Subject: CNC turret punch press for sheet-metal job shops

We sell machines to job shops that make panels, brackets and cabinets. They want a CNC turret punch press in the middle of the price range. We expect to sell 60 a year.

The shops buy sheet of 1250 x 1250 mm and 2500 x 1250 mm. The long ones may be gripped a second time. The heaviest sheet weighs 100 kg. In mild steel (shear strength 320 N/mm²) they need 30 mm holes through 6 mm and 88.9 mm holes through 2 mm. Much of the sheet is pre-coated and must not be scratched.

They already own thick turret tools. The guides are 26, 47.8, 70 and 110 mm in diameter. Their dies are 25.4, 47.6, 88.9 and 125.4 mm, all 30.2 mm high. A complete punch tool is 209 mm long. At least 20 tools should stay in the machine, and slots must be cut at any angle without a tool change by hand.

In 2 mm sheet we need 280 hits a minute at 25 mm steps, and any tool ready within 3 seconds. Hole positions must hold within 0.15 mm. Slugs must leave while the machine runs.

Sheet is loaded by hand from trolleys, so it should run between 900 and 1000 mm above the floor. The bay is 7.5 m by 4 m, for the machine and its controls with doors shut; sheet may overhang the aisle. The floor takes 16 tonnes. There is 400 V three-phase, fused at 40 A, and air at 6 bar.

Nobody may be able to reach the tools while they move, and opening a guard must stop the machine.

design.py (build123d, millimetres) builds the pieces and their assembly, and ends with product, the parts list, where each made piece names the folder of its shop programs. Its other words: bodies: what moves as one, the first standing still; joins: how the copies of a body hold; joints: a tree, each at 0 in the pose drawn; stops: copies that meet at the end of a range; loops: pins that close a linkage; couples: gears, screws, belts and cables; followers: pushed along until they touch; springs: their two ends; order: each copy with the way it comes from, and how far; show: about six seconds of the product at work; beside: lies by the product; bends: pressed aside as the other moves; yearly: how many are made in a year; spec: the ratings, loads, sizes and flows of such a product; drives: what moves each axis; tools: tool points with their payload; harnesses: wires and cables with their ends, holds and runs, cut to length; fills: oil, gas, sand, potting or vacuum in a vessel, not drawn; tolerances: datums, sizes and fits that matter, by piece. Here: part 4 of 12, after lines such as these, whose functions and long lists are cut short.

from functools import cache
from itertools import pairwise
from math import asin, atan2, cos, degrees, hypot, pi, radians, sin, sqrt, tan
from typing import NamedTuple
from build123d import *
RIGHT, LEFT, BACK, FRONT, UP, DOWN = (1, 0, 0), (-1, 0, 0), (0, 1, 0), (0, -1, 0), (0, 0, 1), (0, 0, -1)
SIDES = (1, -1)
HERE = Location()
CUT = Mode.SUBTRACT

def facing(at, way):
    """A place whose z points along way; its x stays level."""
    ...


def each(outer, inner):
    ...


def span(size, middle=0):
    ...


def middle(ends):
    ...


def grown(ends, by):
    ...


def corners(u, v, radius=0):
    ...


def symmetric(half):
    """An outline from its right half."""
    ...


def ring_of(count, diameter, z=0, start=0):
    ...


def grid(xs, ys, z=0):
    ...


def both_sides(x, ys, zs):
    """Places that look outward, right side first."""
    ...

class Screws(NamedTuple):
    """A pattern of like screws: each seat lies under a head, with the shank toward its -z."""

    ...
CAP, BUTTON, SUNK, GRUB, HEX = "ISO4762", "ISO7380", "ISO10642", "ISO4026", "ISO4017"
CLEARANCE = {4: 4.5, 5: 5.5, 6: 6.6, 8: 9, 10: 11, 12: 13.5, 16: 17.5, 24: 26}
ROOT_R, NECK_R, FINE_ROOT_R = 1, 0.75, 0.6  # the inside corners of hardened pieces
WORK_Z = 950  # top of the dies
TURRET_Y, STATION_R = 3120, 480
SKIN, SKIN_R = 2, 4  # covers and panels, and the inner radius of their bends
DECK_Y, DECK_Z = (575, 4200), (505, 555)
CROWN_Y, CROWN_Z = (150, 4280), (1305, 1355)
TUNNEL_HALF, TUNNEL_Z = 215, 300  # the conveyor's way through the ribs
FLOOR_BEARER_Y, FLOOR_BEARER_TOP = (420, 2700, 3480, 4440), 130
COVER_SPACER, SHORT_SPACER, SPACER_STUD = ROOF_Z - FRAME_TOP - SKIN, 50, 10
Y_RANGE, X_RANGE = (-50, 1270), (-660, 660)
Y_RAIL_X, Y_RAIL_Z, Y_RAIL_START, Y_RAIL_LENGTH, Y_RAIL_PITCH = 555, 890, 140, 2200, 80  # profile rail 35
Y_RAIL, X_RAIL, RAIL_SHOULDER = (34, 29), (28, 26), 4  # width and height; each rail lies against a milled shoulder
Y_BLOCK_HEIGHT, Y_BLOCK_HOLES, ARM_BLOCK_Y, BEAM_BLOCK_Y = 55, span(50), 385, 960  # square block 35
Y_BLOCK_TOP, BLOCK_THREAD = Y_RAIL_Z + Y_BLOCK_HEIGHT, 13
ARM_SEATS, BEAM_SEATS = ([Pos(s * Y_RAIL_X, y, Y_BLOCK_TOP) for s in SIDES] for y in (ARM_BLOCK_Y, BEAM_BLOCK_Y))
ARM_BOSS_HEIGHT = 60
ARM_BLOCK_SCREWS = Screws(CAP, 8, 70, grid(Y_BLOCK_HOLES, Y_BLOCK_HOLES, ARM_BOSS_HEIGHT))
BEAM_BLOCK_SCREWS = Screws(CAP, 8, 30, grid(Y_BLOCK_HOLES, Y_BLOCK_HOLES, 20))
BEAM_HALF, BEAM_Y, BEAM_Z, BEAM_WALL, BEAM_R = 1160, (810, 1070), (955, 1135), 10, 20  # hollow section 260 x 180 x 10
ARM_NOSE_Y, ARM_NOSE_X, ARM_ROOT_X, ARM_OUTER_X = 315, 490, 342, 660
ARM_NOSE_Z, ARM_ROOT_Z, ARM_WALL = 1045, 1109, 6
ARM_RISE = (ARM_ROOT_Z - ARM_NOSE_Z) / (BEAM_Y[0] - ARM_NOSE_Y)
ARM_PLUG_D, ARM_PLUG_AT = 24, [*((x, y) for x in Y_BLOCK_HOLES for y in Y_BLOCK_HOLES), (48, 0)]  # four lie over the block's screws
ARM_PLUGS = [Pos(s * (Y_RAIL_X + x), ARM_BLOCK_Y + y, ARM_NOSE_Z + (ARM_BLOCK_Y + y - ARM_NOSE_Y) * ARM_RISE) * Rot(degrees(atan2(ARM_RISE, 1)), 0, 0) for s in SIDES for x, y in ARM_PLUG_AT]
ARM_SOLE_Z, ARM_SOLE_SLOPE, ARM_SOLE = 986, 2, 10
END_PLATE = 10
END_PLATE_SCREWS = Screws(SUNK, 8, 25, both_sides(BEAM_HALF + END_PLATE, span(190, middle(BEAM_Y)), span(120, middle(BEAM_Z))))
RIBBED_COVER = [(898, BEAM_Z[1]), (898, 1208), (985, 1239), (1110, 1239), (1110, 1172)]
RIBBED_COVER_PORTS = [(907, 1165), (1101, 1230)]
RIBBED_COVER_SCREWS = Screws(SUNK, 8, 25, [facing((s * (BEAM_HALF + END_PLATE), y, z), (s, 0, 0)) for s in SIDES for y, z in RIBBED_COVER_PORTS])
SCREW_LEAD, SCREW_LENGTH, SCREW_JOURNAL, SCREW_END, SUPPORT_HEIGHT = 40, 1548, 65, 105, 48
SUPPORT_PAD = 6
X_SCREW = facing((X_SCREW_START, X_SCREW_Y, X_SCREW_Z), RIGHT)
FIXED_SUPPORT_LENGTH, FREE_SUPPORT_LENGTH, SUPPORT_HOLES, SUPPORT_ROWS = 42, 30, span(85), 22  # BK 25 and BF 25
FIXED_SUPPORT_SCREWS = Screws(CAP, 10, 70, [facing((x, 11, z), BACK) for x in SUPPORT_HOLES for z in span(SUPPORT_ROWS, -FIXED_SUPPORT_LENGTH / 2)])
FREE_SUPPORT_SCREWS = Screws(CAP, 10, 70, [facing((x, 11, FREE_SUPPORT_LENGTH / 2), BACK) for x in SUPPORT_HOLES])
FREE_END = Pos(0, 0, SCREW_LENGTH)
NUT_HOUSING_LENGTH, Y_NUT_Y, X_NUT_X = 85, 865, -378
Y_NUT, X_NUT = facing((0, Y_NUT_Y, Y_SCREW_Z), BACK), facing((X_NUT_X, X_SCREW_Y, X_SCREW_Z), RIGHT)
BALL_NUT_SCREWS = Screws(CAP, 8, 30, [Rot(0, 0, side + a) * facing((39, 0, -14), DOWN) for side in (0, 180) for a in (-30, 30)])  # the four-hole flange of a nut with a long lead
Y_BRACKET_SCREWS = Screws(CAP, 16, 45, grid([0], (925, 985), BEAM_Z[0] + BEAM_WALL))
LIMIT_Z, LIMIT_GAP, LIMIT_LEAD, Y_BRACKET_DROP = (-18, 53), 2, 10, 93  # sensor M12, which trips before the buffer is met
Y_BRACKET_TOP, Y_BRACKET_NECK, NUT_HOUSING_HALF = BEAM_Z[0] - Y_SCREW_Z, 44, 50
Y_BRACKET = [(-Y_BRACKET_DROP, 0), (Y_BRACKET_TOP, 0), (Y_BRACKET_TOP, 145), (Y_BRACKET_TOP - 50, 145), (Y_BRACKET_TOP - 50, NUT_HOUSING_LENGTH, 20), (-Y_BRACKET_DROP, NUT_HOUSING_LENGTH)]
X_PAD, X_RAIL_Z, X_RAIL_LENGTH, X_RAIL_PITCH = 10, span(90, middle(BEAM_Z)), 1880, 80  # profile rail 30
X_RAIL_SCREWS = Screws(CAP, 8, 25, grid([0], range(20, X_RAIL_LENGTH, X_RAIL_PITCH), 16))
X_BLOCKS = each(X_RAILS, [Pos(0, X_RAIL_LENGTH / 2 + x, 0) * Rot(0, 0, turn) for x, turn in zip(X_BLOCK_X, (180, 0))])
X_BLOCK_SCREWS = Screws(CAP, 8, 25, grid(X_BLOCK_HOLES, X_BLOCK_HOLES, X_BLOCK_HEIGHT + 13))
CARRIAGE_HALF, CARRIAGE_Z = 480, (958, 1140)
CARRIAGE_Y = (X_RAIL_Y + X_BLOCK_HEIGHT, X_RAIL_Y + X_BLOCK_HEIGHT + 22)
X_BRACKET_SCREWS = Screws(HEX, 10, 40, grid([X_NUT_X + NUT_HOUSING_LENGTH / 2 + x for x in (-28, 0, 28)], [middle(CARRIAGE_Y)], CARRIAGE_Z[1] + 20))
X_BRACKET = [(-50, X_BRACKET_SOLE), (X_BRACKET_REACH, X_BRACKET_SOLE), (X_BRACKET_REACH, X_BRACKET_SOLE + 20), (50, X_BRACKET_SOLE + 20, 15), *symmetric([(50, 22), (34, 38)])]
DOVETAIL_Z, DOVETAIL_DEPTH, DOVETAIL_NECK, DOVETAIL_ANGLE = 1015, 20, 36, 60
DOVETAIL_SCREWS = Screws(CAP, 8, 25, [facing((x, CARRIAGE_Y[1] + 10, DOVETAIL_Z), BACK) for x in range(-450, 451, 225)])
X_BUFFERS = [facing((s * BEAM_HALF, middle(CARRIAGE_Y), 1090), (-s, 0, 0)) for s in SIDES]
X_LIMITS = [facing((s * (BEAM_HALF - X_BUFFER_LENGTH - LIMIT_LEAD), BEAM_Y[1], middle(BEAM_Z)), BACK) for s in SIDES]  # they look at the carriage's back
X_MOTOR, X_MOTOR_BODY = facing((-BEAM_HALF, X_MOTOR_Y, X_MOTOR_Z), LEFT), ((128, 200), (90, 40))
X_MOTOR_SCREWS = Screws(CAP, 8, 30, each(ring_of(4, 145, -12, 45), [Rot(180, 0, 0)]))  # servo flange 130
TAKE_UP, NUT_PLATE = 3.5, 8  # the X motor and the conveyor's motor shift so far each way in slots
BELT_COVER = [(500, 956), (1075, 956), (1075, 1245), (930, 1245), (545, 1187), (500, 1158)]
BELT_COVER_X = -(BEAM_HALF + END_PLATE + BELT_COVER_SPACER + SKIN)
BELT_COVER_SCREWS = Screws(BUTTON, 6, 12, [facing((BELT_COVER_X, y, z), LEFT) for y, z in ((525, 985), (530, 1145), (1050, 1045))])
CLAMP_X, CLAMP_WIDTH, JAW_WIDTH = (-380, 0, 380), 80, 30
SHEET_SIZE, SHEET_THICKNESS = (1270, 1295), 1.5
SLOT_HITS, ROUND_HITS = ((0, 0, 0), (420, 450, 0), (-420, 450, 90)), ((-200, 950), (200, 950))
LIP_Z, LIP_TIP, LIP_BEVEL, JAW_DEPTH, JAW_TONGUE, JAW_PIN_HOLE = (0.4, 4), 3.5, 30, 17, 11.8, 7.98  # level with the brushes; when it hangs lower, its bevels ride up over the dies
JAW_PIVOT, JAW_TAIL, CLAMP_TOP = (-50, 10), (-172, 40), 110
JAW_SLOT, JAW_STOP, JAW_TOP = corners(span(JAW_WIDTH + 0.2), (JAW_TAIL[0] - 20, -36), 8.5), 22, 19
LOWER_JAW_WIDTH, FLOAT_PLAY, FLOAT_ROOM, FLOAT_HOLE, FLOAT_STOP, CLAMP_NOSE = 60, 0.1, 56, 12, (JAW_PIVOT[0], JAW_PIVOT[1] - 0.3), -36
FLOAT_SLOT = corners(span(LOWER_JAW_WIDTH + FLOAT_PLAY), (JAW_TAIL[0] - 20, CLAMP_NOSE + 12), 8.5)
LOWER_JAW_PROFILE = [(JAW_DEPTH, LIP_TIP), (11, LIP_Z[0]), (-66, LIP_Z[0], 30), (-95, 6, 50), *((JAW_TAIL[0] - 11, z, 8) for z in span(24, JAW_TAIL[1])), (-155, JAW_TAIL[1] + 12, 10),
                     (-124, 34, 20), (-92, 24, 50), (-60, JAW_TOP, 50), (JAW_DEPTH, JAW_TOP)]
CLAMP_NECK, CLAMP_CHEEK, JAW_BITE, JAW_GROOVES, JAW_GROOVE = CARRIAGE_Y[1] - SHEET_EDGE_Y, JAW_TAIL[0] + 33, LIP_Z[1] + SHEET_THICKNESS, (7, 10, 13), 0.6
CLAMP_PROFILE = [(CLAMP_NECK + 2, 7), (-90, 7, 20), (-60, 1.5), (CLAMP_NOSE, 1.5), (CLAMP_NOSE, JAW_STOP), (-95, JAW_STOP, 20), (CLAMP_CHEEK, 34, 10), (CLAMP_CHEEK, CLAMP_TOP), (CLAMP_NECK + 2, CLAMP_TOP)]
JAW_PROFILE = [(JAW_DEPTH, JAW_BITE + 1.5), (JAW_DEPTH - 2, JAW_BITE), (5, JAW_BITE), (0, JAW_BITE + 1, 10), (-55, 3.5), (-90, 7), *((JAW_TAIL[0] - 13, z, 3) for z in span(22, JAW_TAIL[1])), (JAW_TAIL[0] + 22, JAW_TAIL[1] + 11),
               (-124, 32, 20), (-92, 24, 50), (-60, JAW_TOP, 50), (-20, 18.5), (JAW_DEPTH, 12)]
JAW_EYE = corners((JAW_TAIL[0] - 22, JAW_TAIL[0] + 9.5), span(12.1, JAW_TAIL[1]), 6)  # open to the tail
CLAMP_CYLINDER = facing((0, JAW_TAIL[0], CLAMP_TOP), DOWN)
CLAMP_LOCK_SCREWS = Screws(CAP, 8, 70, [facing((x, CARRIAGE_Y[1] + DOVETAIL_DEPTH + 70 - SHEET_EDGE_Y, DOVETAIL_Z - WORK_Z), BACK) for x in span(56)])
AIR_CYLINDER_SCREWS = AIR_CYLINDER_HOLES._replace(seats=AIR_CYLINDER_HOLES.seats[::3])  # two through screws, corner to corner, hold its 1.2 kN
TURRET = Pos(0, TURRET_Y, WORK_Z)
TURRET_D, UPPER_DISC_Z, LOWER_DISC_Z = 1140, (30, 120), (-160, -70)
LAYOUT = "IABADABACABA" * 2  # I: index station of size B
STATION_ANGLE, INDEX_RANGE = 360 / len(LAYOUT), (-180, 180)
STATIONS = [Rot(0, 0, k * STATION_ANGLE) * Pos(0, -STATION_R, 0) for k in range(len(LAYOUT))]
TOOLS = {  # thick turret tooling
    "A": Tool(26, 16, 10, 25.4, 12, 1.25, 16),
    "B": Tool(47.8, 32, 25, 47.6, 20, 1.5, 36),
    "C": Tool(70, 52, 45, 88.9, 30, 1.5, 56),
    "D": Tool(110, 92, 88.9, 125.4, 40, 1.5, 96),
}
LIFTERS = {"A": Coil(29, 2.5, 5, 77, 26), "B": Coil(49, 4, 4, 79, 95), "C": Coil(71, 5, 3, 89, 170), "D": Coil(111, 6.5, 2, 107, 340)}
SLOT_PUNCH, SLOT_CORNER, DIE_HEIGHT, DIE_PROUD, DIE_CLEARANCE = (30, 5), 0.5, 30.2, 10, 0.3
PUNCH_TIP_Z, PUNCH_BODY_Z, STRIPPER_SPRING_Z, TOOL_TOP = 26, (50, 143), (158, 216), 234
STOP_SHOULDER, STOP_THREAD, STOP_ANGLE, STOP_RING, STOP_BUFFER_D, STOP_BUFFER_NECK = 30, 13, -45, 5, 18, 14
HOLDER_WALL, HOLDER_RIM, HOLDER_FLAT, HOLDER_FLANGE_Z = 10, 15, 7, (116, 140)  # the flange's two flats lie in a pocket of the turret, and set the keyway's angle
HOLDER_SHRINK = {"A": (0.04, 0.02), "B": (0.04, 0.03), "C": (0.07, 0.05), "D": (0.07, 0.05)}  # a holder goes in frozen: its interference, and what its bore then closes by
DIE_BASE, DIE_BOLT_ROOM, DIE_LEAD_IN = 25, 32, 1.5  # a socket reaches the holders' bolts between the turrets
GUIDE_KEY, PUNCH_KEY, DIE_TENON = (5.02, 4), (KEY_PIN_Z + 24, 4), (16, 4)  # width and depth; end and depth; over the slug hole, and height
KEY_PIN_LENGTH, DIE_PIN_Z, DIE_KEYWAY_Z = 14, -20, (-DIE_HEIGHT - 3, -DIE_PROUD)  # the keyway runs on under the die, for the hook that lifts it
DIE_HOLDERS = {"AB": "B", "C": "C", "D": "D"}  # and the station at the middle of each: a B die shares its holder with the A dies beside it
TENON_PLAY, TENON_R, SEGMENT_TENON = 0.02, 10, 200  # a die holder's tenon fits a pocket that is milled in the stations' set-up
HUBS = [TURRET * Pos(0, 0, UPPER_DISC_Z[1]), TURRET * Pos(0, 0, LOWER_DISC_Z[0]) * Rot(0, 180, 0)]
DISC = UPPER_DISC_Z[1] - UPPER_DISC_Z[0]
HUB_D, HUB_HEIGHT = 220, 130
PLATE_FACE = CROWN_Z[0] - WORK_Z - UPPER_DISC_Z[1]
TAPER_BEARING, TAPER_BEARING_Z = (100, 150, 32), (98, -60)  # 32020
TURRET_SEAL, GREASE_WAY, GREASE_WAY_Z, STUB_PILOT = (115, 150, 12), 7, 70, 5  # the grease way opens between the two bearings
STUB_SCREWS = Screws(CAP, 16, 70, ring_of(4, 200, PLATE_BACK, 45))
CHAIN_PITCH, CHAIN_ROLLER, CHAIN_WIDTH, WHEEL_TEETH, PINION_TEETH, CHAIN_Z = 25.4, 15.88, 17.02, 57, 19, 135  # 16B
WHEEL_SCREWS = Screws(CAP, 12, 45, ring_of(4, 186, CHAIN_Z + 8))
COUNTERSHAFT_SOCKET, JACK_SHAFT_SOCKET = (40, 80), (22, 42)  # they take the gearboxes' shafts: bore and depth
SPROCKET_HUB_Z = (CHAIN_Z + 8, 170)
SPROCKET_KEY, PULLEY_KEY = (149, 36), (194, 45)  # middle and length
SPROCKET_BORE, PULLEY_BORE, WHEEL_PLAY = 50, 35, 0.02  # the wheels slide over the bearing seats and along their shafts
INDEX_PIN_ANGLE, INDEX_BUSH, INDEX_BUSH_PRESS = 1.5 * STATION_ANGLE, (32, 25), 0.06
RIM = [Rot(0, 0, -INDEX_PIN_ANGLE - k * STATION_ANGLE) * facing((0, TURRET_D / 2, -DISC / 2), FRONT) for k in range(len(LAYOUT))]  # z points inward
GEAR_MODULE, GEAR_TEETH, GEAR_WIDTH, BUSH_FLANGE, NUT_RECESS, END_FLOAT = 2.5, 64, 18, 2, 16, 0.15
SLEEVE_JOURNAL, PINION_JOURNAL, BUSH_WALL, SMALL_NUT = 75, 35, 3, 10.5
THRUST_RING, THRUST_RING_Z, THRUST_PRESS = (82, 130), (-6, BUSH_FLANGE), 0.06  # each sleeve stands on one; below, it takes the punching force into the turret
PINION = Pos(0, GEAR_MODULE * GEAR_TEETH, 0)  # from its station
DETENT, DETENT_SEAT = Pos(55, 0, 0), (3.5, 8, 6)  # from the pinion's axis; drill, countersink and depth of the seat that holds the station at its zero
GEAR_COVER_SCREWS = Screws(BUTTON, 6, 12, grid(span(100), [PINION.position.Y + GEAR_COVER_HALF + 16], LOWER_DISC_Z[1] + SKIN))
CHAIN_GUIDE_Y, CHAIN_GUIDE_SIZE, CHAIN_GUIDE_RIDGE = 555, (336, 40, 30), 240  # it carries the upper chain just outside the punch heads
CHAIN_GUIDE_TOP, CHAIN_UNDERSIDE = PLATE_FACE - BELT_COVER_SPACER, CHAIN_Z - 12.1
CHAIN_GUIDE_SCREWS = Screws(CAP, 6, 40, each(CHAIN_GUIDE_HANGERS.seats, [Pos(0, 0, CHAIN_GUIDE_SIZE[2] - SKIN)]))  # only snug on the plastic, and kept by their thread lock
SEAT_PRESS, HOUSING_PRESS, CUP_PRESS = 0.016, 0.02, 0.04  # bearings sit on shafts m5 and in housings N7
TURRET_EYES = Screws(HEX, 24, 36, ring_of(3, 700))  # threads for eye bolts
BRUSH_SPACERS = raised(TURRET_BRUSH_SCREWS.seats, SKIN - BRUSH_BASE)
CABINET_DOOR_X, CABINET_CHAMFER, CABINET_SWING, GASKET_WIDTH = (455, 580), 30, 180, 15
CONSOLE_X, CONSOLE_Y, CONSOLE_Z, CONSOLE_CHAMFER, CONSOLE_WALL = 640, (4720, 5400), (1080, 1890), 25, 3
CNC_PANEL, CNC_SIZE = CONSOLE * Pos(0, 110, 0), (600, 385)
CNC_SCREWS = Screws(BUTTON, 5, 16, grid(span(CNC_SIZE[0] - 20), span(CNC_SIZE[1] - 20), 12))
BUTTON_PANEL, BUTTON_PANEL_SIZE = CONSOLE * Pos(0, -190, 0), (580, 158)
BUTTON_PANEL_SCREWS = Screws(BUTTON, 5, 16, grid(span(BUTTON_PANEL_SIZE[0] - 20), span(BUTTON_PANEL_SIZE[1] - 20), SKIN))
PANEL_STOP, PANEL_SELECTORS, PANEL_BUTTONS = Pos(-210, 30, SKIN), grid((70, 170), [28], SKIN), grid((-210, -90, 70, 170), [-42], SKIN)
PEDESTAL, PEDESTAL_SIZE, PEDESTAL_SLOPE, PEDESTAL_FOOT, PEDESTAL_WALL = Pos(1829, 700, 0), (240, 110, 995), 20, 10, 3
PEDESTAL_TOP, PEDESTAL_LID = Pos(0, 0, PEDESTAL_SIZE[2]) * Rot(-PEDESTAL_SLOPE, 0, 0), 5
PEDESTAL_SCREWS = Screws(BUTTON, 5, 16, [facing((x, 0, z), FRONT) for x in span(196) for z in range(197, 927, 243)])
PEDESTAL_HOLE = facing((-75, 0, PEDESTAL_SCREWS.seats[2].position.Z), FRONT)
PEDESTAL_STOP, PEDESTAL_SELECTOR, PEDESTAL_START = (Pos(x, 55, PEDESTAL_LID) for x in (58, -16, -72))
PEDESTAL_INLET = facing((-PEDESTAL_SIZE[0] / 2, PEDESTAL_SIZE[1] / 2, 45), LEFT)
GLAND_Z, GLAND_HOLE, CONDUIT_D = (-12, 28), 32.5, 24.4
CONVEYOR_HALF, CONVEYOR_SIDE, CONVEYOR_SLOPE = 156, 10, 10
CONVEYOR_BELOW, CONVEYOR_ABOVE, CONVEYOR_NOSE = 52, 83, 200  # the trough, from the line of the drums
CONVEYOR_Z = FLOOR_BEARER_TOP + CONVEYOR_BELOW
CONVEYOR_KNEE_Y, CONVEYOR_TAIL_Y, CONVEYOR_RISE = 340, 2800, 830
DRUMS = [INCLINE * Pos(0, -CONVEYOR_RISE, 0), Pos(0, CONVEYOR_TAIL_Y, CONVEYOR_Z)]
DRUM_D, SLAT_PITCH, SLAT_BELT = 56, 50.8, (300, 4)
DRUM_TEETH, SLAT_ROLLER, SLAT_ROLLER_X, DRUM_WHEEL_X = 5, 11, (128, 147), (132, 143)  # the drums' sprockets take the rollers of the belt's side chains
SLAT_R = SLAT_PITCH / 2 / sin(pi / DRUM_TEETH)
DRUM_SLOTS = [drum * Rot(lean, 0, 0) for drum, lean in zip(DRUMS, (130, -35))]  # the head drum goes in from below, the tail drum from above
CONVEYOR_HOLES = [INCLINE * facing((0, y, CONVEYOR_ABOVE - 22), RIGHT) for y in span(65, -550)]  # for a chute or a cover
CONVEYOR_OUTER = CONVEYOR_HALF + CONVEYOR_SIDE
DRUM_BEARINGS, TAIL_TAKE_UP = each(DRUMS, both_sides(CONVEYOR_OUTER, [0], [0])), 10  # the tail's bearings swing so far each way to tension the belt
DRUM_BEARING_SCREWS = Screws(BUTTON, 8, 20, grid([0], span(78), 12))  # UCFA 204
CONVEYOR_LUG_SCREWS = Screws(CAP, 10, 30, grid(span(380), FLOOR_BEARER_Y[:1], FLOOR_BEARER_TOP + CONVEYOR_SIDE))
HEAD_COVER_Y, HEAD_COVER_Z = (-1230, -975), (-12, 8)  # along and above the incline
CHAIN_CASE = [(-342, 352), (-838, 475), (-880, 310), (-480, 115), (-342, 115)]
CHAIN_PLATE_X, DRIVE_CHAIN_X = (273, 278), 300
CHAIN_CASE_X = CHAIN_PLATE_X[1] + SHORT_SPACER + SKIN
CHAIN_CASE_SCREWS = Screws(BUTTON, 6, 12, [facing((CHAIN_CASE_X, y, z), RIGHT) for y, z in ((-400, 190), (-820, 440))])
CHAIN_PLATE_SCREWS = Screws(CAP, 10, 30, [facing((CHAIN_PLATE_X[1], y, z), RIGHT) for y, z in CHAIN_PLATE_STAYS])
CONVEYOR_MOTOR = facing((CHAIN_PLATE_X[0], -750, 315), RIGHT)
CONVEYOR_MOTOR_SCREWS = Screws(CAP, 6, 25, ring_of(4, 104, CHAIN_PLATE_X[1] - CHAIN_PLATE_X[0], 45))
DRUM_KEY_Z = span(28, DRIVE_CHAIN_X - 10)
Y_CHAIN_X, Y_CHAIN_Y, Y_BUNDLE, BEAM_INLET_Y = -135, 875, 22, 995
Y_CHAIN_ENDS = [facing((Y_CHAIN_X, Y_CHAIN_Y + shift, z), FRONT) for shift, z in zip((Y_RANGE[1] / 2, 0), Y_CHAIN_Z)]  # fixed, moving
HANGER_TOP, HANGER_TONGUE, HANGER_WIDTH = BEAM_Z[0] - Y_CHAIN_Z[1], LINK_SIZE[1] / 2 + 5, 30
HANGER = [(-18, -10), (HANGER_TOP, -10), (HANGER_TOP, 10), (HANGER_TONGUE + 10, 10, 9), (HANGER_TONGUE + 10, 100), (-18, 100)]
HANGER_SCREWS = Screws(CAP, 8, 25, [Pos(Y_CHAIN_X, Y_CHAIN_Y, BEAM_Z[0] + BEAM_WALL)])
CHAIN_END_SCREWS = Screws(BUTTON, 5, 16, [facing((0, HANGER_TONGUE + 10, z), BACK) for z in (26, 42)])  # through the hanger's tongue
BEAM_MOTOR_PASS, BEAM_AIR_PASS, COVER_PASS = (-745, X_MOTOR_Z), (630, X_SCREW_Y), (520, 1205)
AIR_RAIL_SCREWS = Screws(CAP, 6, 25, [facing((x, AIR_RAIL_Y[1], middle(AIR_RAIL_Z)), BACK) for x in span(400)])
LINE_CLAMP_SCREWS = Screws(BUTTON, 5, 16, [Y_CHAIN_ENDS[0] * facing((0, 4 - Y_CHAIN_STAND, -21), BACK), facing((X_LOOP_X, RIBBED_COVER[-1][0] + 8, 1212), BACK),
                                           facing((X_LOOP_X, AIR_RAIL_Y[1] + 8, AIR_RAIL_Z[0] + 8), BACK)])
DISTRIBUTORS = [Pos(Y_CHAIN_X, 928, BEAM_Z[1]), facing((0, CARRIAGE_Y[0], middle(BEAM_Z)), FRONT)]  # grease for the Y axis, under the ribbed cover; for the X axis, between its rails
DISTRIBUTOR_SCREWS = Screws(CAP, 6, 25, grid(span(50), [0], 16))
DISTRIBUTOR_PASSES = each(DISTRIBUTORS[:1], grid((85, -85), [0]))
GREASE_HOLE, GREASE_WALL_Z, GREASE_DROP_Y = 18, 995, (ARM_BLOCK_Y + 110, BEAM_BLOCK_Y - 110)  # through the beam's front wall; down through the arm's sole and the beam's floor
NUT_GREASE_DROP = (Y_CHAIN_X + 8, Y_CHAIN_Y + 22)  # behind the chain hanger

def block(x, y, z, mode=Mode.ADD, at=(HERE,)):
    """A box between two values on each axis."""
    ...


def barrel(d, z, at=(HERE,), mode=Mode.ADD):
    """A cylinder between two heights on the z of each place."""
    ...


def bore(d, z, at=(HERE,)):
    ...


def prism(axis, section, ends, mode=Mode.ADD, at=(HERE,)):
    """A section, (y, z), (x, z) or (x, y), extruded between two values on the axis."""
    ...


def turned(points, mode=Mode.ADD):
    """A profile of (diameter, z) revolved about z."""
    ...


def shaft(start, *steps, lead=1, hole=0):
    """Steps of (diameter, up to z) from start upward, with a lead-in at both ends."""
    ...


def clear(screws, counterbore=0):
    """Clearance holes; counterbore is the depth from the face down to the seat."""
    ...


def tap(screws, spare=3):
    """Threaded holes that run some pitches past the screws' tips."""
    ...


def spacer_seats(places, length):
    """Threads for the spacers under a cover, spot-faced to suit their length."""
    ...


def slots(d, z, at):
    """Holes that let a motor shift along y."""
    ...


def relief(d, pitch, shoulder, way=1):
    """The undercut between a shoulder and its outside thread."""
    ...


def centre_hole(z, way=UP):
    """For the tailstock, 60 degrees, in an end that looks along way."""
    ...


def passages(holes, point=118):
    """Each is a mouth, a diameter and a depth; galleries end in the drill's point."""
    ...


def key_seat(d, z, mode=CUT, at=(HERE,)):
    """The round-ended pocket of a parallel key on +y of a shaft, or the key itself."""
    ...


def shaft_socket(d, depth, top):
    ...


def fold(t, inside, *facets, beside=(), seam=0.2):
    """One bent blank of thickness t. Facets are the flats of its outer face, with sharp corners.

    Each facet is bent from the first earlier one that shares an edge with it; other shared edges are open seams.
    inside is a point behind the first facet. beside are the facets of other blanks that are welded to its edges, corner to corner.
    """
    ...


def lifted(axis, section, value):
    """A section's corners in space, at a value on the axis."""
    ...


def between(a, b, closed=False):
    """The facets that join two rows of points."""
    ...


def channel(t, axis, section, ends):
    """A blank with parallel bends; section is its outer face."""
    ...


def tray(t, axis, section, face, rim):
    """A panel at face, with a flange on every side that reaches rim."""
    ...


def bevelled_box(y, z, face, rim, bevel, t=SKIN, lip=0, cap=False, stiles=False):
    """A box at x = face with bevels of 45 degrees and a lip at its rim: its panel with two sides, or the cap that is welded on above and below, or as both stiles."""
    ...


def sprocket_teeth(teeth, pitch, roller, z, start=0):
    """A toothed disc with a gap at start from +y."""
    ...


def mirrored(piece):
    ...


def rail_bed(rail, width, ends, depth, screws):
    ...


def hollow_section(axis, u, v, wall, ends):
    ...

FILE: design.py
def make_console():
    with BuildPart() as part:
        bevelled_box(CONSOLE_Y, CONSOLE_Z, CONSOLE_X, CABINET_DOOR_X[1], CONSOLE_CHAMFER, CONSOLE_WALL)
        for place, (width, height), screws in ((CNC_PANEL, CNC_SIZE, CNC_SCREWS), (BUTTON_PANEL, BUTTON_PANEL_SIZE, BUTTON_PANEL_SCREWS)):
            prism("z", corners(span(width - 38), span(height - 38), 3), span(10), CUT, [place])
            tap(screws.on([place]))
    return part.part


def make_button_panel():
    with BuildPart() as part:
        prism("z", corners(*map(span, BUTTON_PANEL_SIZE), 4), (0, SKIN))
        bore(22.5, span(10), [PANEL_STOP, *PANEL_SELECTORS, *PANEL_BUTTONS])  # 22 mm devices
        clear(BUTTON_PANEL_SCREWS)
    return part.part


def make_pedestal_foot():
    with BuildPart() as part:
        prism("z", corners(span(360), span(360, PEDESTAL_SIZE[1] / 2), 30), (0, PEDESTAL_FOOT))
    return part.part


def make_pedestal_column():
    width, depth, height = PEDESTAL_SIZE
    plan = symmetric([(width / 2 - 35, SKIN), (width / 2, SKIN), (width / 2, depth)])
    top = [(x, y, height - y * tan(radians(PEDESTAL_SLOPE)) - (10 if abs(x) < width / 2 else 0)) for x, y in plan]
    with BuildPart() as part:
        fold(PEDESTAL_WALL, (0, depth / 2, height / 2), *between(lifted("z", plan, PEDESTAL_FOOT), top))
        tap(PEDESTAL_SCREWS)
        bore(GLAND_HOLE, span(10), [PEDESTAL_INLET])
    return part.part


def make_pedestal_cover():
    with BuildPart() as part:
        prism("y", corners(span(PEDESTAL_SIZE[0] - 18), (PEDESTAL_FOOT + 6, PEDESTAL_SIZE[2] - 3), 3), (0, SKIN))
        clear(PEDESTAL_SCREWS)
        bore(9, (-SKIN, 0), [PEDESTAL_HOLE])
    return part.part


def make_pedestal_lid():
    with BuildPart() as part:
        prism("z", corners(span(PEDESTAL_SIZE[0] + 4), (-2, 120), 4), (0, PEDESTAL_LID))
        bore(22.5, (-PEDESTAL_LID, 0), [PEDESTAL_STOP, PEDESTAL_SELECTOR, PEDESTAL_START])
    return part.part


# ---------------------------------------------------------------- Scrap conveyor


def conveyor_line(height, beyond):
    """Tail, knee and head of a line that runs at a height above the drums' axes, and beyond them."""
    head = (DRUMS[0] * Pos(0, -beyond, height)).position
    return [(CONVEYOR_TAIL_Y + min(beyond, 75), CONVEYOR_Z + height), (CONVEYOR_KNEE_Y + height * tan(radians(CONVEYOR_SLOPE / 2)), CONVEYOR_Z + height), (head.Y, head.Z)]


def make_conveyor_side():
    own = Pos(CONVEYOR_OUTER - CONVEYOR_SIDE / 2, 0)
    with BuildPart() as part:
        prism("x", conveyor_line(CONVEYOR_ABOVE, CONVEYOR_NOSE) + conveyor_line(-CONVEYOR_BELOW, CONVEYOR_NOSE)[::-1], span(CONVEYOR_SIDE))
        prism("x", corners(span(24), (-12, 120), 10), span(CONVEYOR_SIDE), CUT, DRUM_SLOTS)
        prism("x", corners(span(24 + 2 * TAIL_TAKE_UP), span(28), 12), span(CONVEYOR_SIDE), CUT, DRUMS[1:])
        bore(CLEARANCE[8], span(CONVEYOR_SIDE), CONVEYOR_HOLES)
        tap(DRUM_BEARING_SCREWS.on(DRUM_BEARINGS).within(own))
    return part.part


def make_conveyor_pan():
    with BuildPart() as part:
        channel(3, "x", conveyor_line(-CONVEYOR_BELOW, -20), span(2 * CONVEYOR_HALF))
    return part.part


def make_conveyor_bed():
    """The rollers of the belt's upper strand run on it"""
    with BuildPart() as part:
        channel(3, "x", conveyor_line(round(SLAT_R - SLAT_ROLLER / 2, 1) - 3, -50), span(2 * CONVEYOR_HALF))
    return part.part


def make_conveyor_lug():
    with BuildPart() as part:
        block((CONVEYOR_OUTER, TUNNEL_HALF - 5), span(60), (FLOOR_BEARER_TOP, FLOOR_BEARER_TOP + CONVEYOR_SIDE))
        clear(CONVEYOR_LUG_SCREWS.within(Pos(0, FLOOR_BEARER_Y[0])))
    return part.part


def make_conveyor_head_cover():
    """It shields the motor; the slugs fall between it and the head drum."""
    with BuildPart() as part:
        channel(3, "y", symmetric([(CONVEYOR_HALF, z) for z in HEAD_COVER_Z]), HEAD_COVER_Y)
    return part.part


def slat_hinges(k):
    """The two hinges that lie on a drum."""
    return [DRUMS[k] * Rot(SIDES[k] * angle, 0, 0) * Pos(0, 0, SLAT_R) for angle in span(360 / DRUM_TEETH, 90)]

def drum_phase(k):
    """From a drum's own y axis to a gap of its sprockets."""
    gap = (PLACES[("Head drum", "Tail drum")[k]][0].inverse() * slat_hinges(k)[0]).position
    return round(degrees(atan2(-gap.X, gap.Y)), 1)


def conveyor_drum(k, *beyond):
    seat, end = 20 + SEAT_PRESS, CONVEYOR_OUTER + 35
    steps = [(seat, -CONVEYOR_HALF + 3), (DRUM_D, CONVEYOR_HALF - 3), (seat, end), *beyond]
    shaft(-end, *steps)
    for s in SIDES:
        sprocket_teeth(DRUM_TEETH, SLAT_PITCH, SLAT_ROLLER, [s * x for x in DRUM_WHEEL_X], drum_phase(k))
    centre_hole(-end, DOWN)
    centre_hole(steps[-1][1])


def make_head_drum():
    with BuildPart() as part:
        conveyor_drum(0, (19.98, DRIVE_CHAIN_X + 8))
        key_seat(20, DRUM_KEY_Z)
    return part.part


def make_tail_drum():
    with BuildPart() as part:
        conveyor_drum(1)
    return part.part


def make_chain_plate_stay():
    with BuildPart() as part:
        barrel(40, (CONVEYOR_OUTER, CHAIN_PLATE_X[0]))
        bore(10, (CHAIN_PLATE_X[0] - 30, CHAIN_PLATE_X[0]))
    return part.part


def make_chain_plate():
    with BuildPart() as part:
        prism("x", CHAIN_CASE, CHAIN_PLATE_X)
        bore(30, (0, CHAIN_CASE_X), [DRUMS[0] * facing((0, 0, 0), RIGHT)])
        slots(40, CHAIN_PLATE_X, [CONVEYOR_MOTOR])
        slots(CLEARANCE[6], CHAIN_PLATE_X, CONVEYOR_MOTOR_SCREWS.on([CONVEYOR_MOTOR]).seats)
        clear(CHAIN_PLATE_SCREWS)
        tap(CHAIN_CASE_SCREWS.on([Pos(CHAIN_PLATE_X[1] - CHAIN_CASE_X, 0)]))
    return part.part


def make_chain_case():
    with BuildPart() as part:
        tray(SKIN, "x", CHAIN_CASE, CHAIN_CASE_X, CHAIN_PLATE_X[1] + 0.5)
        clear(CHAIN_CASE_SCREWS)
    return part.part


# ---------------------------------------------------------------- Beam and carriage


def make_beam_tube():
    with BuildPart() as part:
        hollow_section("x", BEAM_Y, BEAM_Z, BEAM_WALL, span(2 * BEAM_HALF))
        for screws in (BEAM_BLOCK_SCREWS.on(BEAM_SEATS), Y_BRACKET_SCREWS, HANGER_SCREWS):
            clear(screws)
            bore(2 * screws.d, (100, 200), screws.seats)  # the key reaches in from above
        bore(40, (-BEAM_WALL, 0), [facing((Y_CHAIN_X, BEAM_INLET_Y, BEAM_Z[0]), DOWN), facing((BEAM_MOTOR_PASS[0], BEAM_Y[0], BEAM_MOTOR_PASS[1]), FRONT), Pos(*BEAM_AIR_PASS, BEAM_Z[1])])
        tap(FIXED_SUPPORT_SCREWS.on([X_SCREW]))
        tap(FREE_SUPPORT_SCREWS.on([X_SCREW * FREE_END]))
        bore(12, (-BEAM_WALL, 0), X_LIMITS)  # sensor M12 x 1
        tap(DISTRIBUTOR_SCREWS.on(DISTRIBUTORS[:1]))
        bore(30, (-BEAM_WALL, 0), DISTRIBUTOR_PASSES)
        for y, z, way in ((BEAM_Y[0], GREASE_WALL_Z, FRONT), (GREASE_DROP_Y[1], BEAM_Z[0], DOWN)):
            bore(GREASE_HOLE, (-BEAM_WALL, 0), [facing((s * Y_RAIL_X, y, z), way) for s in SIDES])
        bore(GREASE_HOLE, (-BEAM_WALL, 0), [facing((*NUT_GREASE_DROP, BEAM_Z[0]), DOWN)])
    return part.part


def make_beam_bulkhead():
    with BuildPart() as part:
        prism("x", corners(grown(BEAM_Y, -BEAM_WALL), grown(BEAM_Z, -BEAM_WALL), BEAM_WALL + 2), (BEAM_HALF - 15, BEAM_HALF))
        bore(80, (0, BEAM_HALF), both_sides(0, [middle(BEAM_Y)], [middle(BEAM_Z)]))
        tap(END_PLATE_SCREWS, spare=5)
    return part.part


def make_beam_pad():
    with BuildPart() as part:
        block(span(76), span(110), (0, BEAM_Z[0] - Y_BLOCK_TOP))
        clear(BEAM_BLOCK_SCREWS)
    return part.part


def make_x_rail_pad():
    return rail_bed(X_RAIL, 40, (0, X_RAIL_LENGTH), X_PAD, X_RAIL_SCREWS)


def make_support_pad():
    with BuildPart() as part:
        block(span(54), span(110), (0, SUPPORT_PAD))
        bore(10, (0, SUPPORT_PAD), grid(span(SUPPORT_ROWS), SUPPORT_HOLES))  # BK 25 base
    return part.part


def make_right_arm():
    def roof(x, y):
        return (x, y, ARM_NOSE_Z + (y - ARM_NOSE_Y) * ARM_RISE)

    def sole(x, y):
        return (x, y, ARM_SOLE_Z - (y - ARM_NOSE_Y) * tan(radians(ARM_SOLE_SLOPE)))

    plan = [(ARM_ROOT_X, BEAM_Y[0] - 1.8), (ARM_NOSE_X, ARM_NOSE_Y), (ARM_OUTER_X, ARM_NOSE_Y)]
    top = [*(roof(*p) for p in plan), roof(ARM_OUTER_X, BEAM_Y[0] - 0.8)]
    foot = [*(sole(*p) for p in plan), sole(ARM_OUTER_X, BEAM_Y[0])]
    with BuildPart() as part:
        fold(ARM_WALL, foot[1], top, *between(top, foot))
        bore(ARM_PLUG_D, span(3 * ARM_WALL), ARM_PLUGS)
    return part.part


def make_left_arm():
    return mirrored(make_right_arm())


def make_arm_sole():
    length, lip = (BEAM_Y[0] - ARM_NOSE_Y) / cos(radians(ARM_SOLE_SLOPE)) + 1, 8
    with BuildPart() as part:
        prism("z", [(ARM_NOSE_X - lip, 0), (ARM_OUTER_X + lip, 0), (ARM_OUTER_X + lip, length), (ARM_ROOT_X - lip, length)], span(ARM_SOLE))
        block(span(76, Y_RAIL_X), span(111, ARM_BLOCK_Y - ARM_NOSE_Y + 0.2), span(ARM_SOLE), CUT)
        bore(GREASE_HOLE, span(ARM_SOLE), [Pos(Y_RAIL_X, GREASE_DROP_Y[0] - ARM_NOSE_Y)])
    return part.part


def make_arm_boss():
    with BuildPart() as part:
        block(span(76), span(110), (0, ARM_BOSS_HEIGHT))
        clear(ARM_BLOCK_SCREWS)
    return part.part


def make_y_nut_bracket():
    """Origin on the screw's axis, at the nut's flange; y points up."""
    ends = (0, NUT_HOUSING_LENGTH)
    with BuildPart() as part:
        block(span(2 * NUT_HOUSING_HALF), (-Y_BRACKET_DROP, NUT_HOUSING_HALF), ends)
        prism("x", Y_BRACKET, span(Y_BRACKET_NECK))
        bore(63, ends)  # ball nut 40
        tap(BALL_NUT_SCREWS)
        tap(Y_BRACKET_SCREWS.within(Y_NUT))
    return part.part


def make_chain_hanger():
    """It takes the moving end of the Y energy chain."""
    with BuildPart() as part:
        prism("x", HANGER, span(HANGER_WIDTH))
        block(span(HANGER_WIDTH), (HANGER[0][0], HANGER_TONGUE), (10, HANGER[-1][1]), CUT)
        bore(Y_BUNDLE, span(20))
        tap(HANGER_SCREWS.within(Y_CHAIN_ENDS[1]))
        clear(CHAIN_END_SCREWS)
    return part.part


def make_x_nut_bracket():
    """Origin as on the Y bracket; x points to the carriage."""
    ends = (0, NUT_HOUSING_LENGTH)
    with BuildPart() as part:
        prism("z", X_BRACKET, ends)
        bore(63, ends)  # ball nut 40
        tap(BALL_NUT_SCREWS)
        clear(X_BRACKET_SCREWS.within(X_NUT))
    return part.part


def end_plate(side, front):
    ridge, back, lip = RIBBED_COVER[2:]
    rear = CARRIAGE_Y[1] + 24
    with BuildPart() as part:
        prism("x", [*front, (ridge[0], ridge[1] + 2, 10), (back[0] + 2, back[1] + 2, 5), (lip[0] + 2, 1164, 5), (rear, 1164, 5), (rear, BEAM_Z[0], 5)], (side * BEAM_HALF, side * (BEAM_HALF + END_PLATE)))
        clear(END_PLATE_SCREWS)
        clear(RIBBED_COVER_SCREWS)
        bore(8, (-END_PLATE, 0), X_BUFFERS)
    return part.part


def make_right_end_plate():
    (cover_y, _), knee = RIBBED_COVER[:2]
    return end_plate(1, [(BEAM_Y[0], BEAM_Z[0], BEAM_R), (BEAM_Y[0], BEAM_Z[1], BEAM_R), (cover_y - 2, BEAM_Z[1], 5), (cover_y - 2, knee[1] + 2, 10)])


def make_motor_end_plate():
    with BuildPart() as part:
        add(end_plate(-1, [(BELT_COVER[0][0], BEAM_Z[0], 5), BELT_COVER[-1], BELT_COVER[-2], (BELT_COVER[-3][0], 1244)]))
        slots(110.5, (-BEAM_HALF - END_PLATE, -BEAM_HALF), [X_MOTOR])  # servo flange 130
        slots(CLEARANCE[8], (-BEAM_HALF - END_PLATE, -BEAM_HALF), X_MOTOR_SCREWS.on([X_MOTOR]).seats)
        bore(44, (-SCREW_END, 0), [X_SCREW])
        tap(BELT_COVER_SCREWS.on([Pos(-BEAM_HALF - END_PLATE - BELT_COVER_X, 0)]))
    return part.part


def make_motor_nut_plate():
    """The X motor's screws clamp the end plate between it and the motor, once the belt is taut."""
    with BuildPart() as part:
        prism("z", corners(span(126), span(126), 10), (END_PLATE, END_PLATE + NUT_PLATE))
        bore(100, (0, END_PLATE + NUT_PLATE))
        tap(X_MOTOR_SCREWS)
    return part.part


def make_belt_cover():
    with BuildPart() as part:
        tray(SKIN, "x", BELT_COVER, BELT_COVER_X, -BEAM_HALF - END_PLATE - 0.5)
        clear(BELT_COVER_SCREWS)
    return part.part


def make_ribbed_cover():
    wall, ends = 4, span(2 * BEAM_HALF)
    foot, knee, ridge, back, lip = RIBBED_COVER
    inner = [(lip[0] - 2 * wall, lip[1]), (back[0] - 2 * wall, back[1] - wall), (ridge[0] + 0.7, ridge[1] - wall), (knee[0] + wall, knee[1] - 2.8), (foot[0] + wall, foot[1])]
    flats = [(Vector(a), Vector(b) - Vector(a)) for a, b in ((foot, knee), (knee, ridge), (ridge, back))]
    flutes = [start + along * (k / 4) + Vector(UP).cross(along).normalized() * 5 for start, along in flats for k in range(1, 4)]
    ports = [facing((0, y, z), RIGHT) for y, z in RIBBED_COVER_PORTS]
    with BuildPart() as part:
        prism("x", [foot, (*knee, 4), (*ridge, 4), (*back, 4), lip, *inner], ends)
        bore(13, ends, [facing((0, p.X, p.Y), RIGHT) for p in flutes])
        barrel(16, ends, ports)
        bore(6.8, ends, ports)
        tap(RIBBED_COVER_SCREWS)
        tap(LINE_CLAMP_SCREWS, spare=1)
        bore(26, span(20), [facing((COVER_PASS[0], back[0], COVER_PASS[1]), BACK)])
    return part.part


def make_carriage():
    with BuildPart() as part:
        block(span(2 * CARRIAGE_HALF), CARRIAGE_Y, CARRIAGE_Z)
        clear(X_BLOCK_SCREWS.on(X_BLOCKS), counterbore=10)
        tap(DOVETAIL_SCREWS, spare=8)
        tap(X_BRACKET_SCREWS)
        tap(AIR_RAIL_SCREWS)
        tap(DISTRIBUTOR_SCREWS.on(DISTRIBUTORS[1:]))
    return part.part


def dovetail(y, z, depth=DOVETAIL_DEPTH):
    """A section with its neck at y and its middle at z."""
    face = DOVETAIL_NECK + 2 * depth / tan(radians(DOVETAIL_ANGLE))
    return [(y, z - DOVETAIL_NECK / 2), (y + depth, z - face / 2), (y + depth, z + face / 2), (y, z + DOVETAIL_NECK / 2)]


def make_dovetail_bar():
    with BuildPart() as part:
        prism("x", dovetail(CARRIAGE_Y[1], DOVETAIL_Z), span(2 * CARRIAGE_HALF - 10))
        chamfer(part.edges().filter_by(Axis.X).group_by(Axis.Y)[-1], 2)
        clear(DOVETAIL_SCREWS, counterbore=10)
    return part.part


def make_clamp_body():
    with BuildPart() as part:
        prism("x", CLAMP_PROFILE, span(CLAMP_WIDTH))
        prism("x", dovetail(CLAMP_NECK, DOVETAIL_Z - WORK_Z, DOVETAIL_DEPTH + 1), span(CLAMP_WIDTH), CUT)
        prism("z", JAW_SLOT, (0, CLAMP_TOP), CUT)
        prism("z", FLOAT_SLOT, (0, FLOAT_ROOM), CUT)
        bore(JAW_PIN_HOLE, span(CLAMP_WIDTH), [facing((0, *JAW_TAIL), RIGHT)])
        bore(FLOAT_HOLE, span(CLAMP_WIDTH), [facing((0, *FLOAT_STOP), RIGHT)])
        tap(AIR_CYLINDER_SCREWS.on([CLAMP_CYLINDER]))
        tap(CLAMP_LOCK_SCREWS, spare=0)
        bore(CLEARANCE[8], (-50, 0), CLAMP_LOCK_SCREWS.seats)
    return part.part


def make_lower_jaw():
    """The sheet lies on its lip and against the step behind it."""
    edge = LOWER_JAW_WIDTH / 2
    with BuildPart() as part:
        prism("x", LOWER_JAW_PROFILE, span(LOWER_JAW_WIDTH))
        block(span(LOWER_JAW_WIDTH), (0, JAW_DEPTH), (LIP_Z[1], JAW_TOP), CUT)
        prism("z", JAW_SLOT, (LIP_Z[0], FLOAT_ROOM), CUT)
        block(span(JAW_WIDTH + 0.2), (-50, 0), (LIP_Z[1], JAW_STOP), CUT)
        for s in SIDES:
            prism("y", [(s * edge, LIP_TIP), (s * edge, LIP_Z[0]), (s * (edge - (LIP_TIP - LIP_Z[0]) / tan(radians(LIP_BEVEL))), LIP_Z[0])], (JAW_TAIL[0], JAW_DEPTH), CUT)
        bore(JAW_PIN_HOLE, span(LOWER_JAW_WIDTH), [facing((0, *JAW_PIVOT), RIGHT)])
        bore(8.03, span(LOWER_JAW_WIDTH), [facing((0, *JAW_TAIL), RIGHT)])
    return part.part


def make_clamp_jaw():
    flank = JAW_GROOVE * tan(radians(60))
    with BuildPart() as part:
        prism("x", JAW_PROFILE, span(JAW_WIDTH))
        prism("x", [(-flank, 0), (flank, 0), (0, JAW_GROOVE)], span(JAW_WIDTH), CUT, grid([0], JAW_GROOVES, JAW_BITE))
        for s in SIDES:
            prism("z", corners((s * JAW_TONGUE / 2, s * JAW_WIDTH), span(44, JAW_TAIL[0]), ROOT_R), (0, CLAMP_TOP), CUT)
        prism("x", JAW_EYE, span(JAW_WIDTH), CUT)
        bore(8.05, span(JAW_WIDTH), [facing((0, *JAW_PIVOT), RIGHT)])
    return part.part


def make_sheet():
    """A part-worked blank: it lies flat on the brushes and the clamps' lips"""
    width, depth = SHEET_SIZE
    with BuildPart() as part:
        block(span(width), (0, depth), (0, SHEET_THICKNESS))
        for x, y, angle in SLOT_HITS:
            prism("z", slot_outline(DIE_CLEARANCE), span(20), CUT, [Pos(-x, Y_RANGE[1] - y) * Rot(0, 0, angle)])
        bore(TOOLS["B"].point + DIE_CLEARANCE, span(20), [Pos(-x, Y_RANGE[1] - y) for x, y in ROUND_HITS])
    return part.part


# ---------------------------------------------------------------- Turrets and their drives


def stations(kinds, among=range(len(LAYOUT))):
    return [STATIONS[k] for k in among if LAYOUT[k] in kinds]


def holder_d(kind):
    return round(TOOLS[kind].guide) + 2 * HOLDER_WALL


def holder_fit(kind):
    return holder_d(kind) + HOLDER_SHRINK[kind][0]


def holder_bore(kind):
    """As it is ground; in the turret it has the guide's nominal size."""
    return TOOLS[kind].guide + HOLDER_SHRINK[kind][1]


def holder_flats(kind):
    return holder_d(kind) + 2 * HOLDER_FLAT - TENON_PLAY


def holder_pocket(kind):
    return corners(span(holder_d(kind) + 2 * HOLDER_FLAT), span(holder_d(kind) + 2 * HOLDER_RIM + 2), TENON_R)


def stop_circle(kind):
    return LIFTERS[kind].outer + STOP_BUFFER_D + 2


def lifter_stops(kind):
    """Where the stop screws' shoulders stand."""
    return ring_of(2, stop_circle(kind), HOLDER_FLANGE_Z[1], STOP_ANGLE)


def die_boss_d(kind):
    return round(TOOLS[kind].die) + 20


def die_seats(kind):
    """The size and place of each die in the holder at this kind of station."""
    beside = [("A", STATIONS[0].inverse() * STATIONS[s]) for s in SIDES]
    return [(kind, HERE), *beside * (kind == "B")]


def die_holder_screws(kind):
    """Between the dies on the long holders, across the corners on the wide ones."""
    seat = LOWER_DISC_Z[1] + DIE_BASE
    return Screws(HEX, 10, 40, ring_of(2, 2 * die_boss_d(kind), seat) if kind == "B" else ring_of(2, die_boss_d(kind) + DIE_BOLT_ROOM, seat, 50))


def bolt_notches():
    """They cross the long holder, open to the turret's rim."""
    return [corners(span(DIE_BOLT_ROOM, seat.position.X), span(2 * die_boss_d("B")), TENON_R + 1) for seat in die_holder_screws("B").seats]


def head_screws(kind):
    return Screws(GRUB, 6, 10, [facing((0, -TOOLS[kind].stem / 2 - 10, middle((STRIPPER_SPRING_Z[1], TOOL_TOP))), FRONT)])


def die_screws(kind):
    """It holds the die down; the key pin on the far side sets its angle."""
    return Screws(GRUB, 6, 10, [facing((0, -TOOLS[kind].die / 2 - 10, DIE_PIN_Z), FRONT)])


def die_base(kind):
    boss = die_boss_d(kind)
    if kind == "B":
        knee, (_, beside) = tan(radians(STATION_ANGLE / 2)), die_seats(kind)[1]
        ends = [(beside * Pos(die_boss_d("A") / 2, s * boss / 2)).position for s in (-1, 1)]
        return symmetric([((STATION_R + boss / 2) * knee, -boss / 2, 20), *((end.X, end.Y, 10) for end in ends), ((STATION_R - boss / 2) * knee, boss / 2, 20)])
    return corners(span(boss + 2), span(2 * round(die_holder_screws(kind).seats[0].position.Y) + 28), 10)


def die_tenon(kind, play=0):
    """The pocket in the turret or, with play, the tenon under the holder."""
    width = TOOLS[kind].slug + DIE_TENON[0]
    return corners(span((SEGMENT_TENON if kind == "B" else width) - play), span(width - play), TENON_R + bool(play))


def die_keyway(tool):
    return corners(span(GUIDE_KEY[0]), (tool.die / 2 - 4, tool.die / 2 + 14), 2.5)


def die_slots(kind):
    """The keyway's places. Large dies have one at each side too, where tongs reach under them and lift them square."""
    return [Rot(0, 0, turn) for turn in ((0, 90, -90) if kind in "CD" else (0,))]


def die_clearing(tool, slot):
    return round(hypot(*SLOT_PUNCH) if slot else tool.point) + 3


def turret_disc(hub, z):
    """The disc with its hub, bearing seats, index bushes' holes and the seats of both index stations."""
    own = TURRET.inverse() * hub
    _, outer, width = TAPER_BEARING
    barrel(TURRET_D, z)
    barrel(HUB_D, (0, HUB_HEIGHT), [own])
    bore(outer - 12, (-DISC, HUB_HEIGHT), [own])
    bore(outer - CUP_PRESS, (TAPER_BEARING_Z[0], HUB_HEIGHT), [own])  # N7
    bore(outer - CUP_PRESS, (-DISC, TAPER_BEARING_Z[1] + width), [own])
    tap(WHEEL_SCREWS.on([own]))
    tap(TURRET_EYES.on([Pos(0, 0, z[1])]))
    bore(INDEX_BUSH[0], (0, INDEX_BUSH[1] + 1), each([own], RIM))
    for places, journal, recess in ((stations("I"), SLEEVE_JOURNAL, 106), (each(stations("I"), [PINION]), PINION_JOURNAL, 56)):
        bore(journal + 2 * BUSH_WALL, z, places)
        bore(recess, (z[0], z[0] + NUT_RECESS), places)
    bore(THRUST_RING[1], (z[1] + THRUST_RING_Z[0], z[1]), stations("I"))
    bore(12, (z[1] - 22, z[1]), each(stations("I"), [PINION * DETENT]))


def make_upper_turret():
    with BuildPart() as part:
        turret_disc(HUBS[0], UPPER_DISC_Z)
        for kind in TOOLS:
            bore(holder_d(kind), UPPER_DISC_Z, stations(kind))
            prism("z", holder_pocket(kind), HOLDER_FLANGE_Z, CUT, stations(kind))
    return part.part


def make_lower_turret():
    top = LOWER_DISC_Z[1]
    with BuildPart() as part:
        turret_disc(HUBS[1], LOWER_DISC_Z)
        for kind, tool in TOOLS.items():
            bore(tool.slug, LOWER_DISC_Z, stations(kind))
        for kind in DIE_HOLDERS.values():
            prism("z", die_tenon(kind), (top - DIE_TENON[1] - 1, top), CUT, stations(kind))
            tap(die_holder_screws(kind).on(stations(kind)))
        spacer_seats(BRUSH_SPACERS, SHORT_SPACER)
        tap(GEAR_COVER_SCREWS.on(stations("I")))
    return part.part


def stub_passages():
    """The grease nipple's thread, M10, and the way from it."""
    end = Pos(0, 0, PLATE_FACE + STUB_PILOT)
    return [(end, 10, 12), (end, GREASE_WAY, end.position.Z - GREASE_WAY_Z + GREASE_WAY), (facing(((TAPER_BEARING[0] + SEAT_PRESS) / 2, 0, GREASE_WAY_Z), RIGHT), 5.5, TAPER_BEARING[0] / 2)]

def make_stub_shaft():
    with BuildPart() as part:
        shaft(TAPER_BEARING_Z[1] - 20, (TAPER_BEARING[0], TAPER_BEARING_Z[1] + 2), (TAPER_BEARING[0] + SEAT_PRESS, HUB_HEIGHT), (TURRET_SEAL[0], PLATE_FACE - 25), (240, PLATE_FACE), (99.98, PLATE_FACE + STUB_PILOT), lead=1.5)  # M100 x 2 at its end
        relief(TAPER_BEARING[0], 2, TAPER_BEARING_Z[1] + 3, -1)
        tap(STUB_SCREWS)
        passages(stub_passages())
    return part.part


def make_turret_sprocket():
    face, back = span(16, CHAIN_Z)
    with BuildPart() as part:
        sprocket_teeth(WHEEL_TEETH, CHAIN_PITCH, CHAIN_ROLLER, (face, back))
        bore(TURRET_SEAL[1], (face, back))
        bore(HUB_D + 0.05, (0, HUB_HEIGHT))
        turned([(HUB_D, face), (HUB_D + 1.5, face), (HUB_D, face + 0.75)], CUT)  # lead-in for the turret's hub
        clear(WHEEL_SCREWS)
    return part.part


def make_chain_guide():
    length, width, height = CHAIN_GUIDE_SIZE
    with BuildPart() as part:
        block(span(length), span(width, CHAIN_GUIDE_Y), (CHAIN_GUIDE_TOP - height, CHAIN_UNDERSIDE))
        block(span(CHAIN_GUIDE_RIDGE), span(width, CHAIN_GUIDE_Y), (CHAIN_UNDERSIDE, CHAIN_GUIDE_TOP))
        clear(CHAIN_GUIDE_SCREWS)
    return part.part


def drive_shaft_z(z):
    """The heights on a drive shaft that lie z beyond the lower and the upper turret's hub face."""
    return [(hub * Pos(0, 0, z)).position.Z for hub in HUBS[::-1]]


def make_countershaft():
    top = CROWN_Z[1] + 5
    with BuildPart() as part:
        shaft(DECK_Z[1] - 18, (40 + SEAT_PRESS, DECK_Z[1]), (SPROCKET_BORE - WHEEL_PLAY, drive_shaft_z(SPROCKET_HUB_Z[1])[1]), (70, top))
        centre_hole(DECK_Z[1] - 18, DOWN)
        shaft_socket(*COUNTERSHAFT_SOCKET, top)
        for z in drive_shaft_z(SPROCKET_KEY[0]):
            key_seat(SPROCKET_BORE, span(SPROCKET_KEY[1], z))
    return part.part


def make_jack_shaft():
    top = CROWN_Z[1] + 15
    with BuildPart() as part:
        shaft(DECK_Z[1] - 16, (30 + SEAT_PRESS, DECK_Z[1]), (PULLEY_BORE - WHEEL_PLAY, CROWN_Z[0]), (45, top))
        centre_hole(DECK_Z[1] - 16, DOWN)
        shaft_socket(*JACK_SHAFT_SOCKET, top)
        key_seat(PULLEY_BORE, span(PULLEY_KEY[1], drive_shaft_z(PULLEY_KEY[0])[0]))
    return part.part
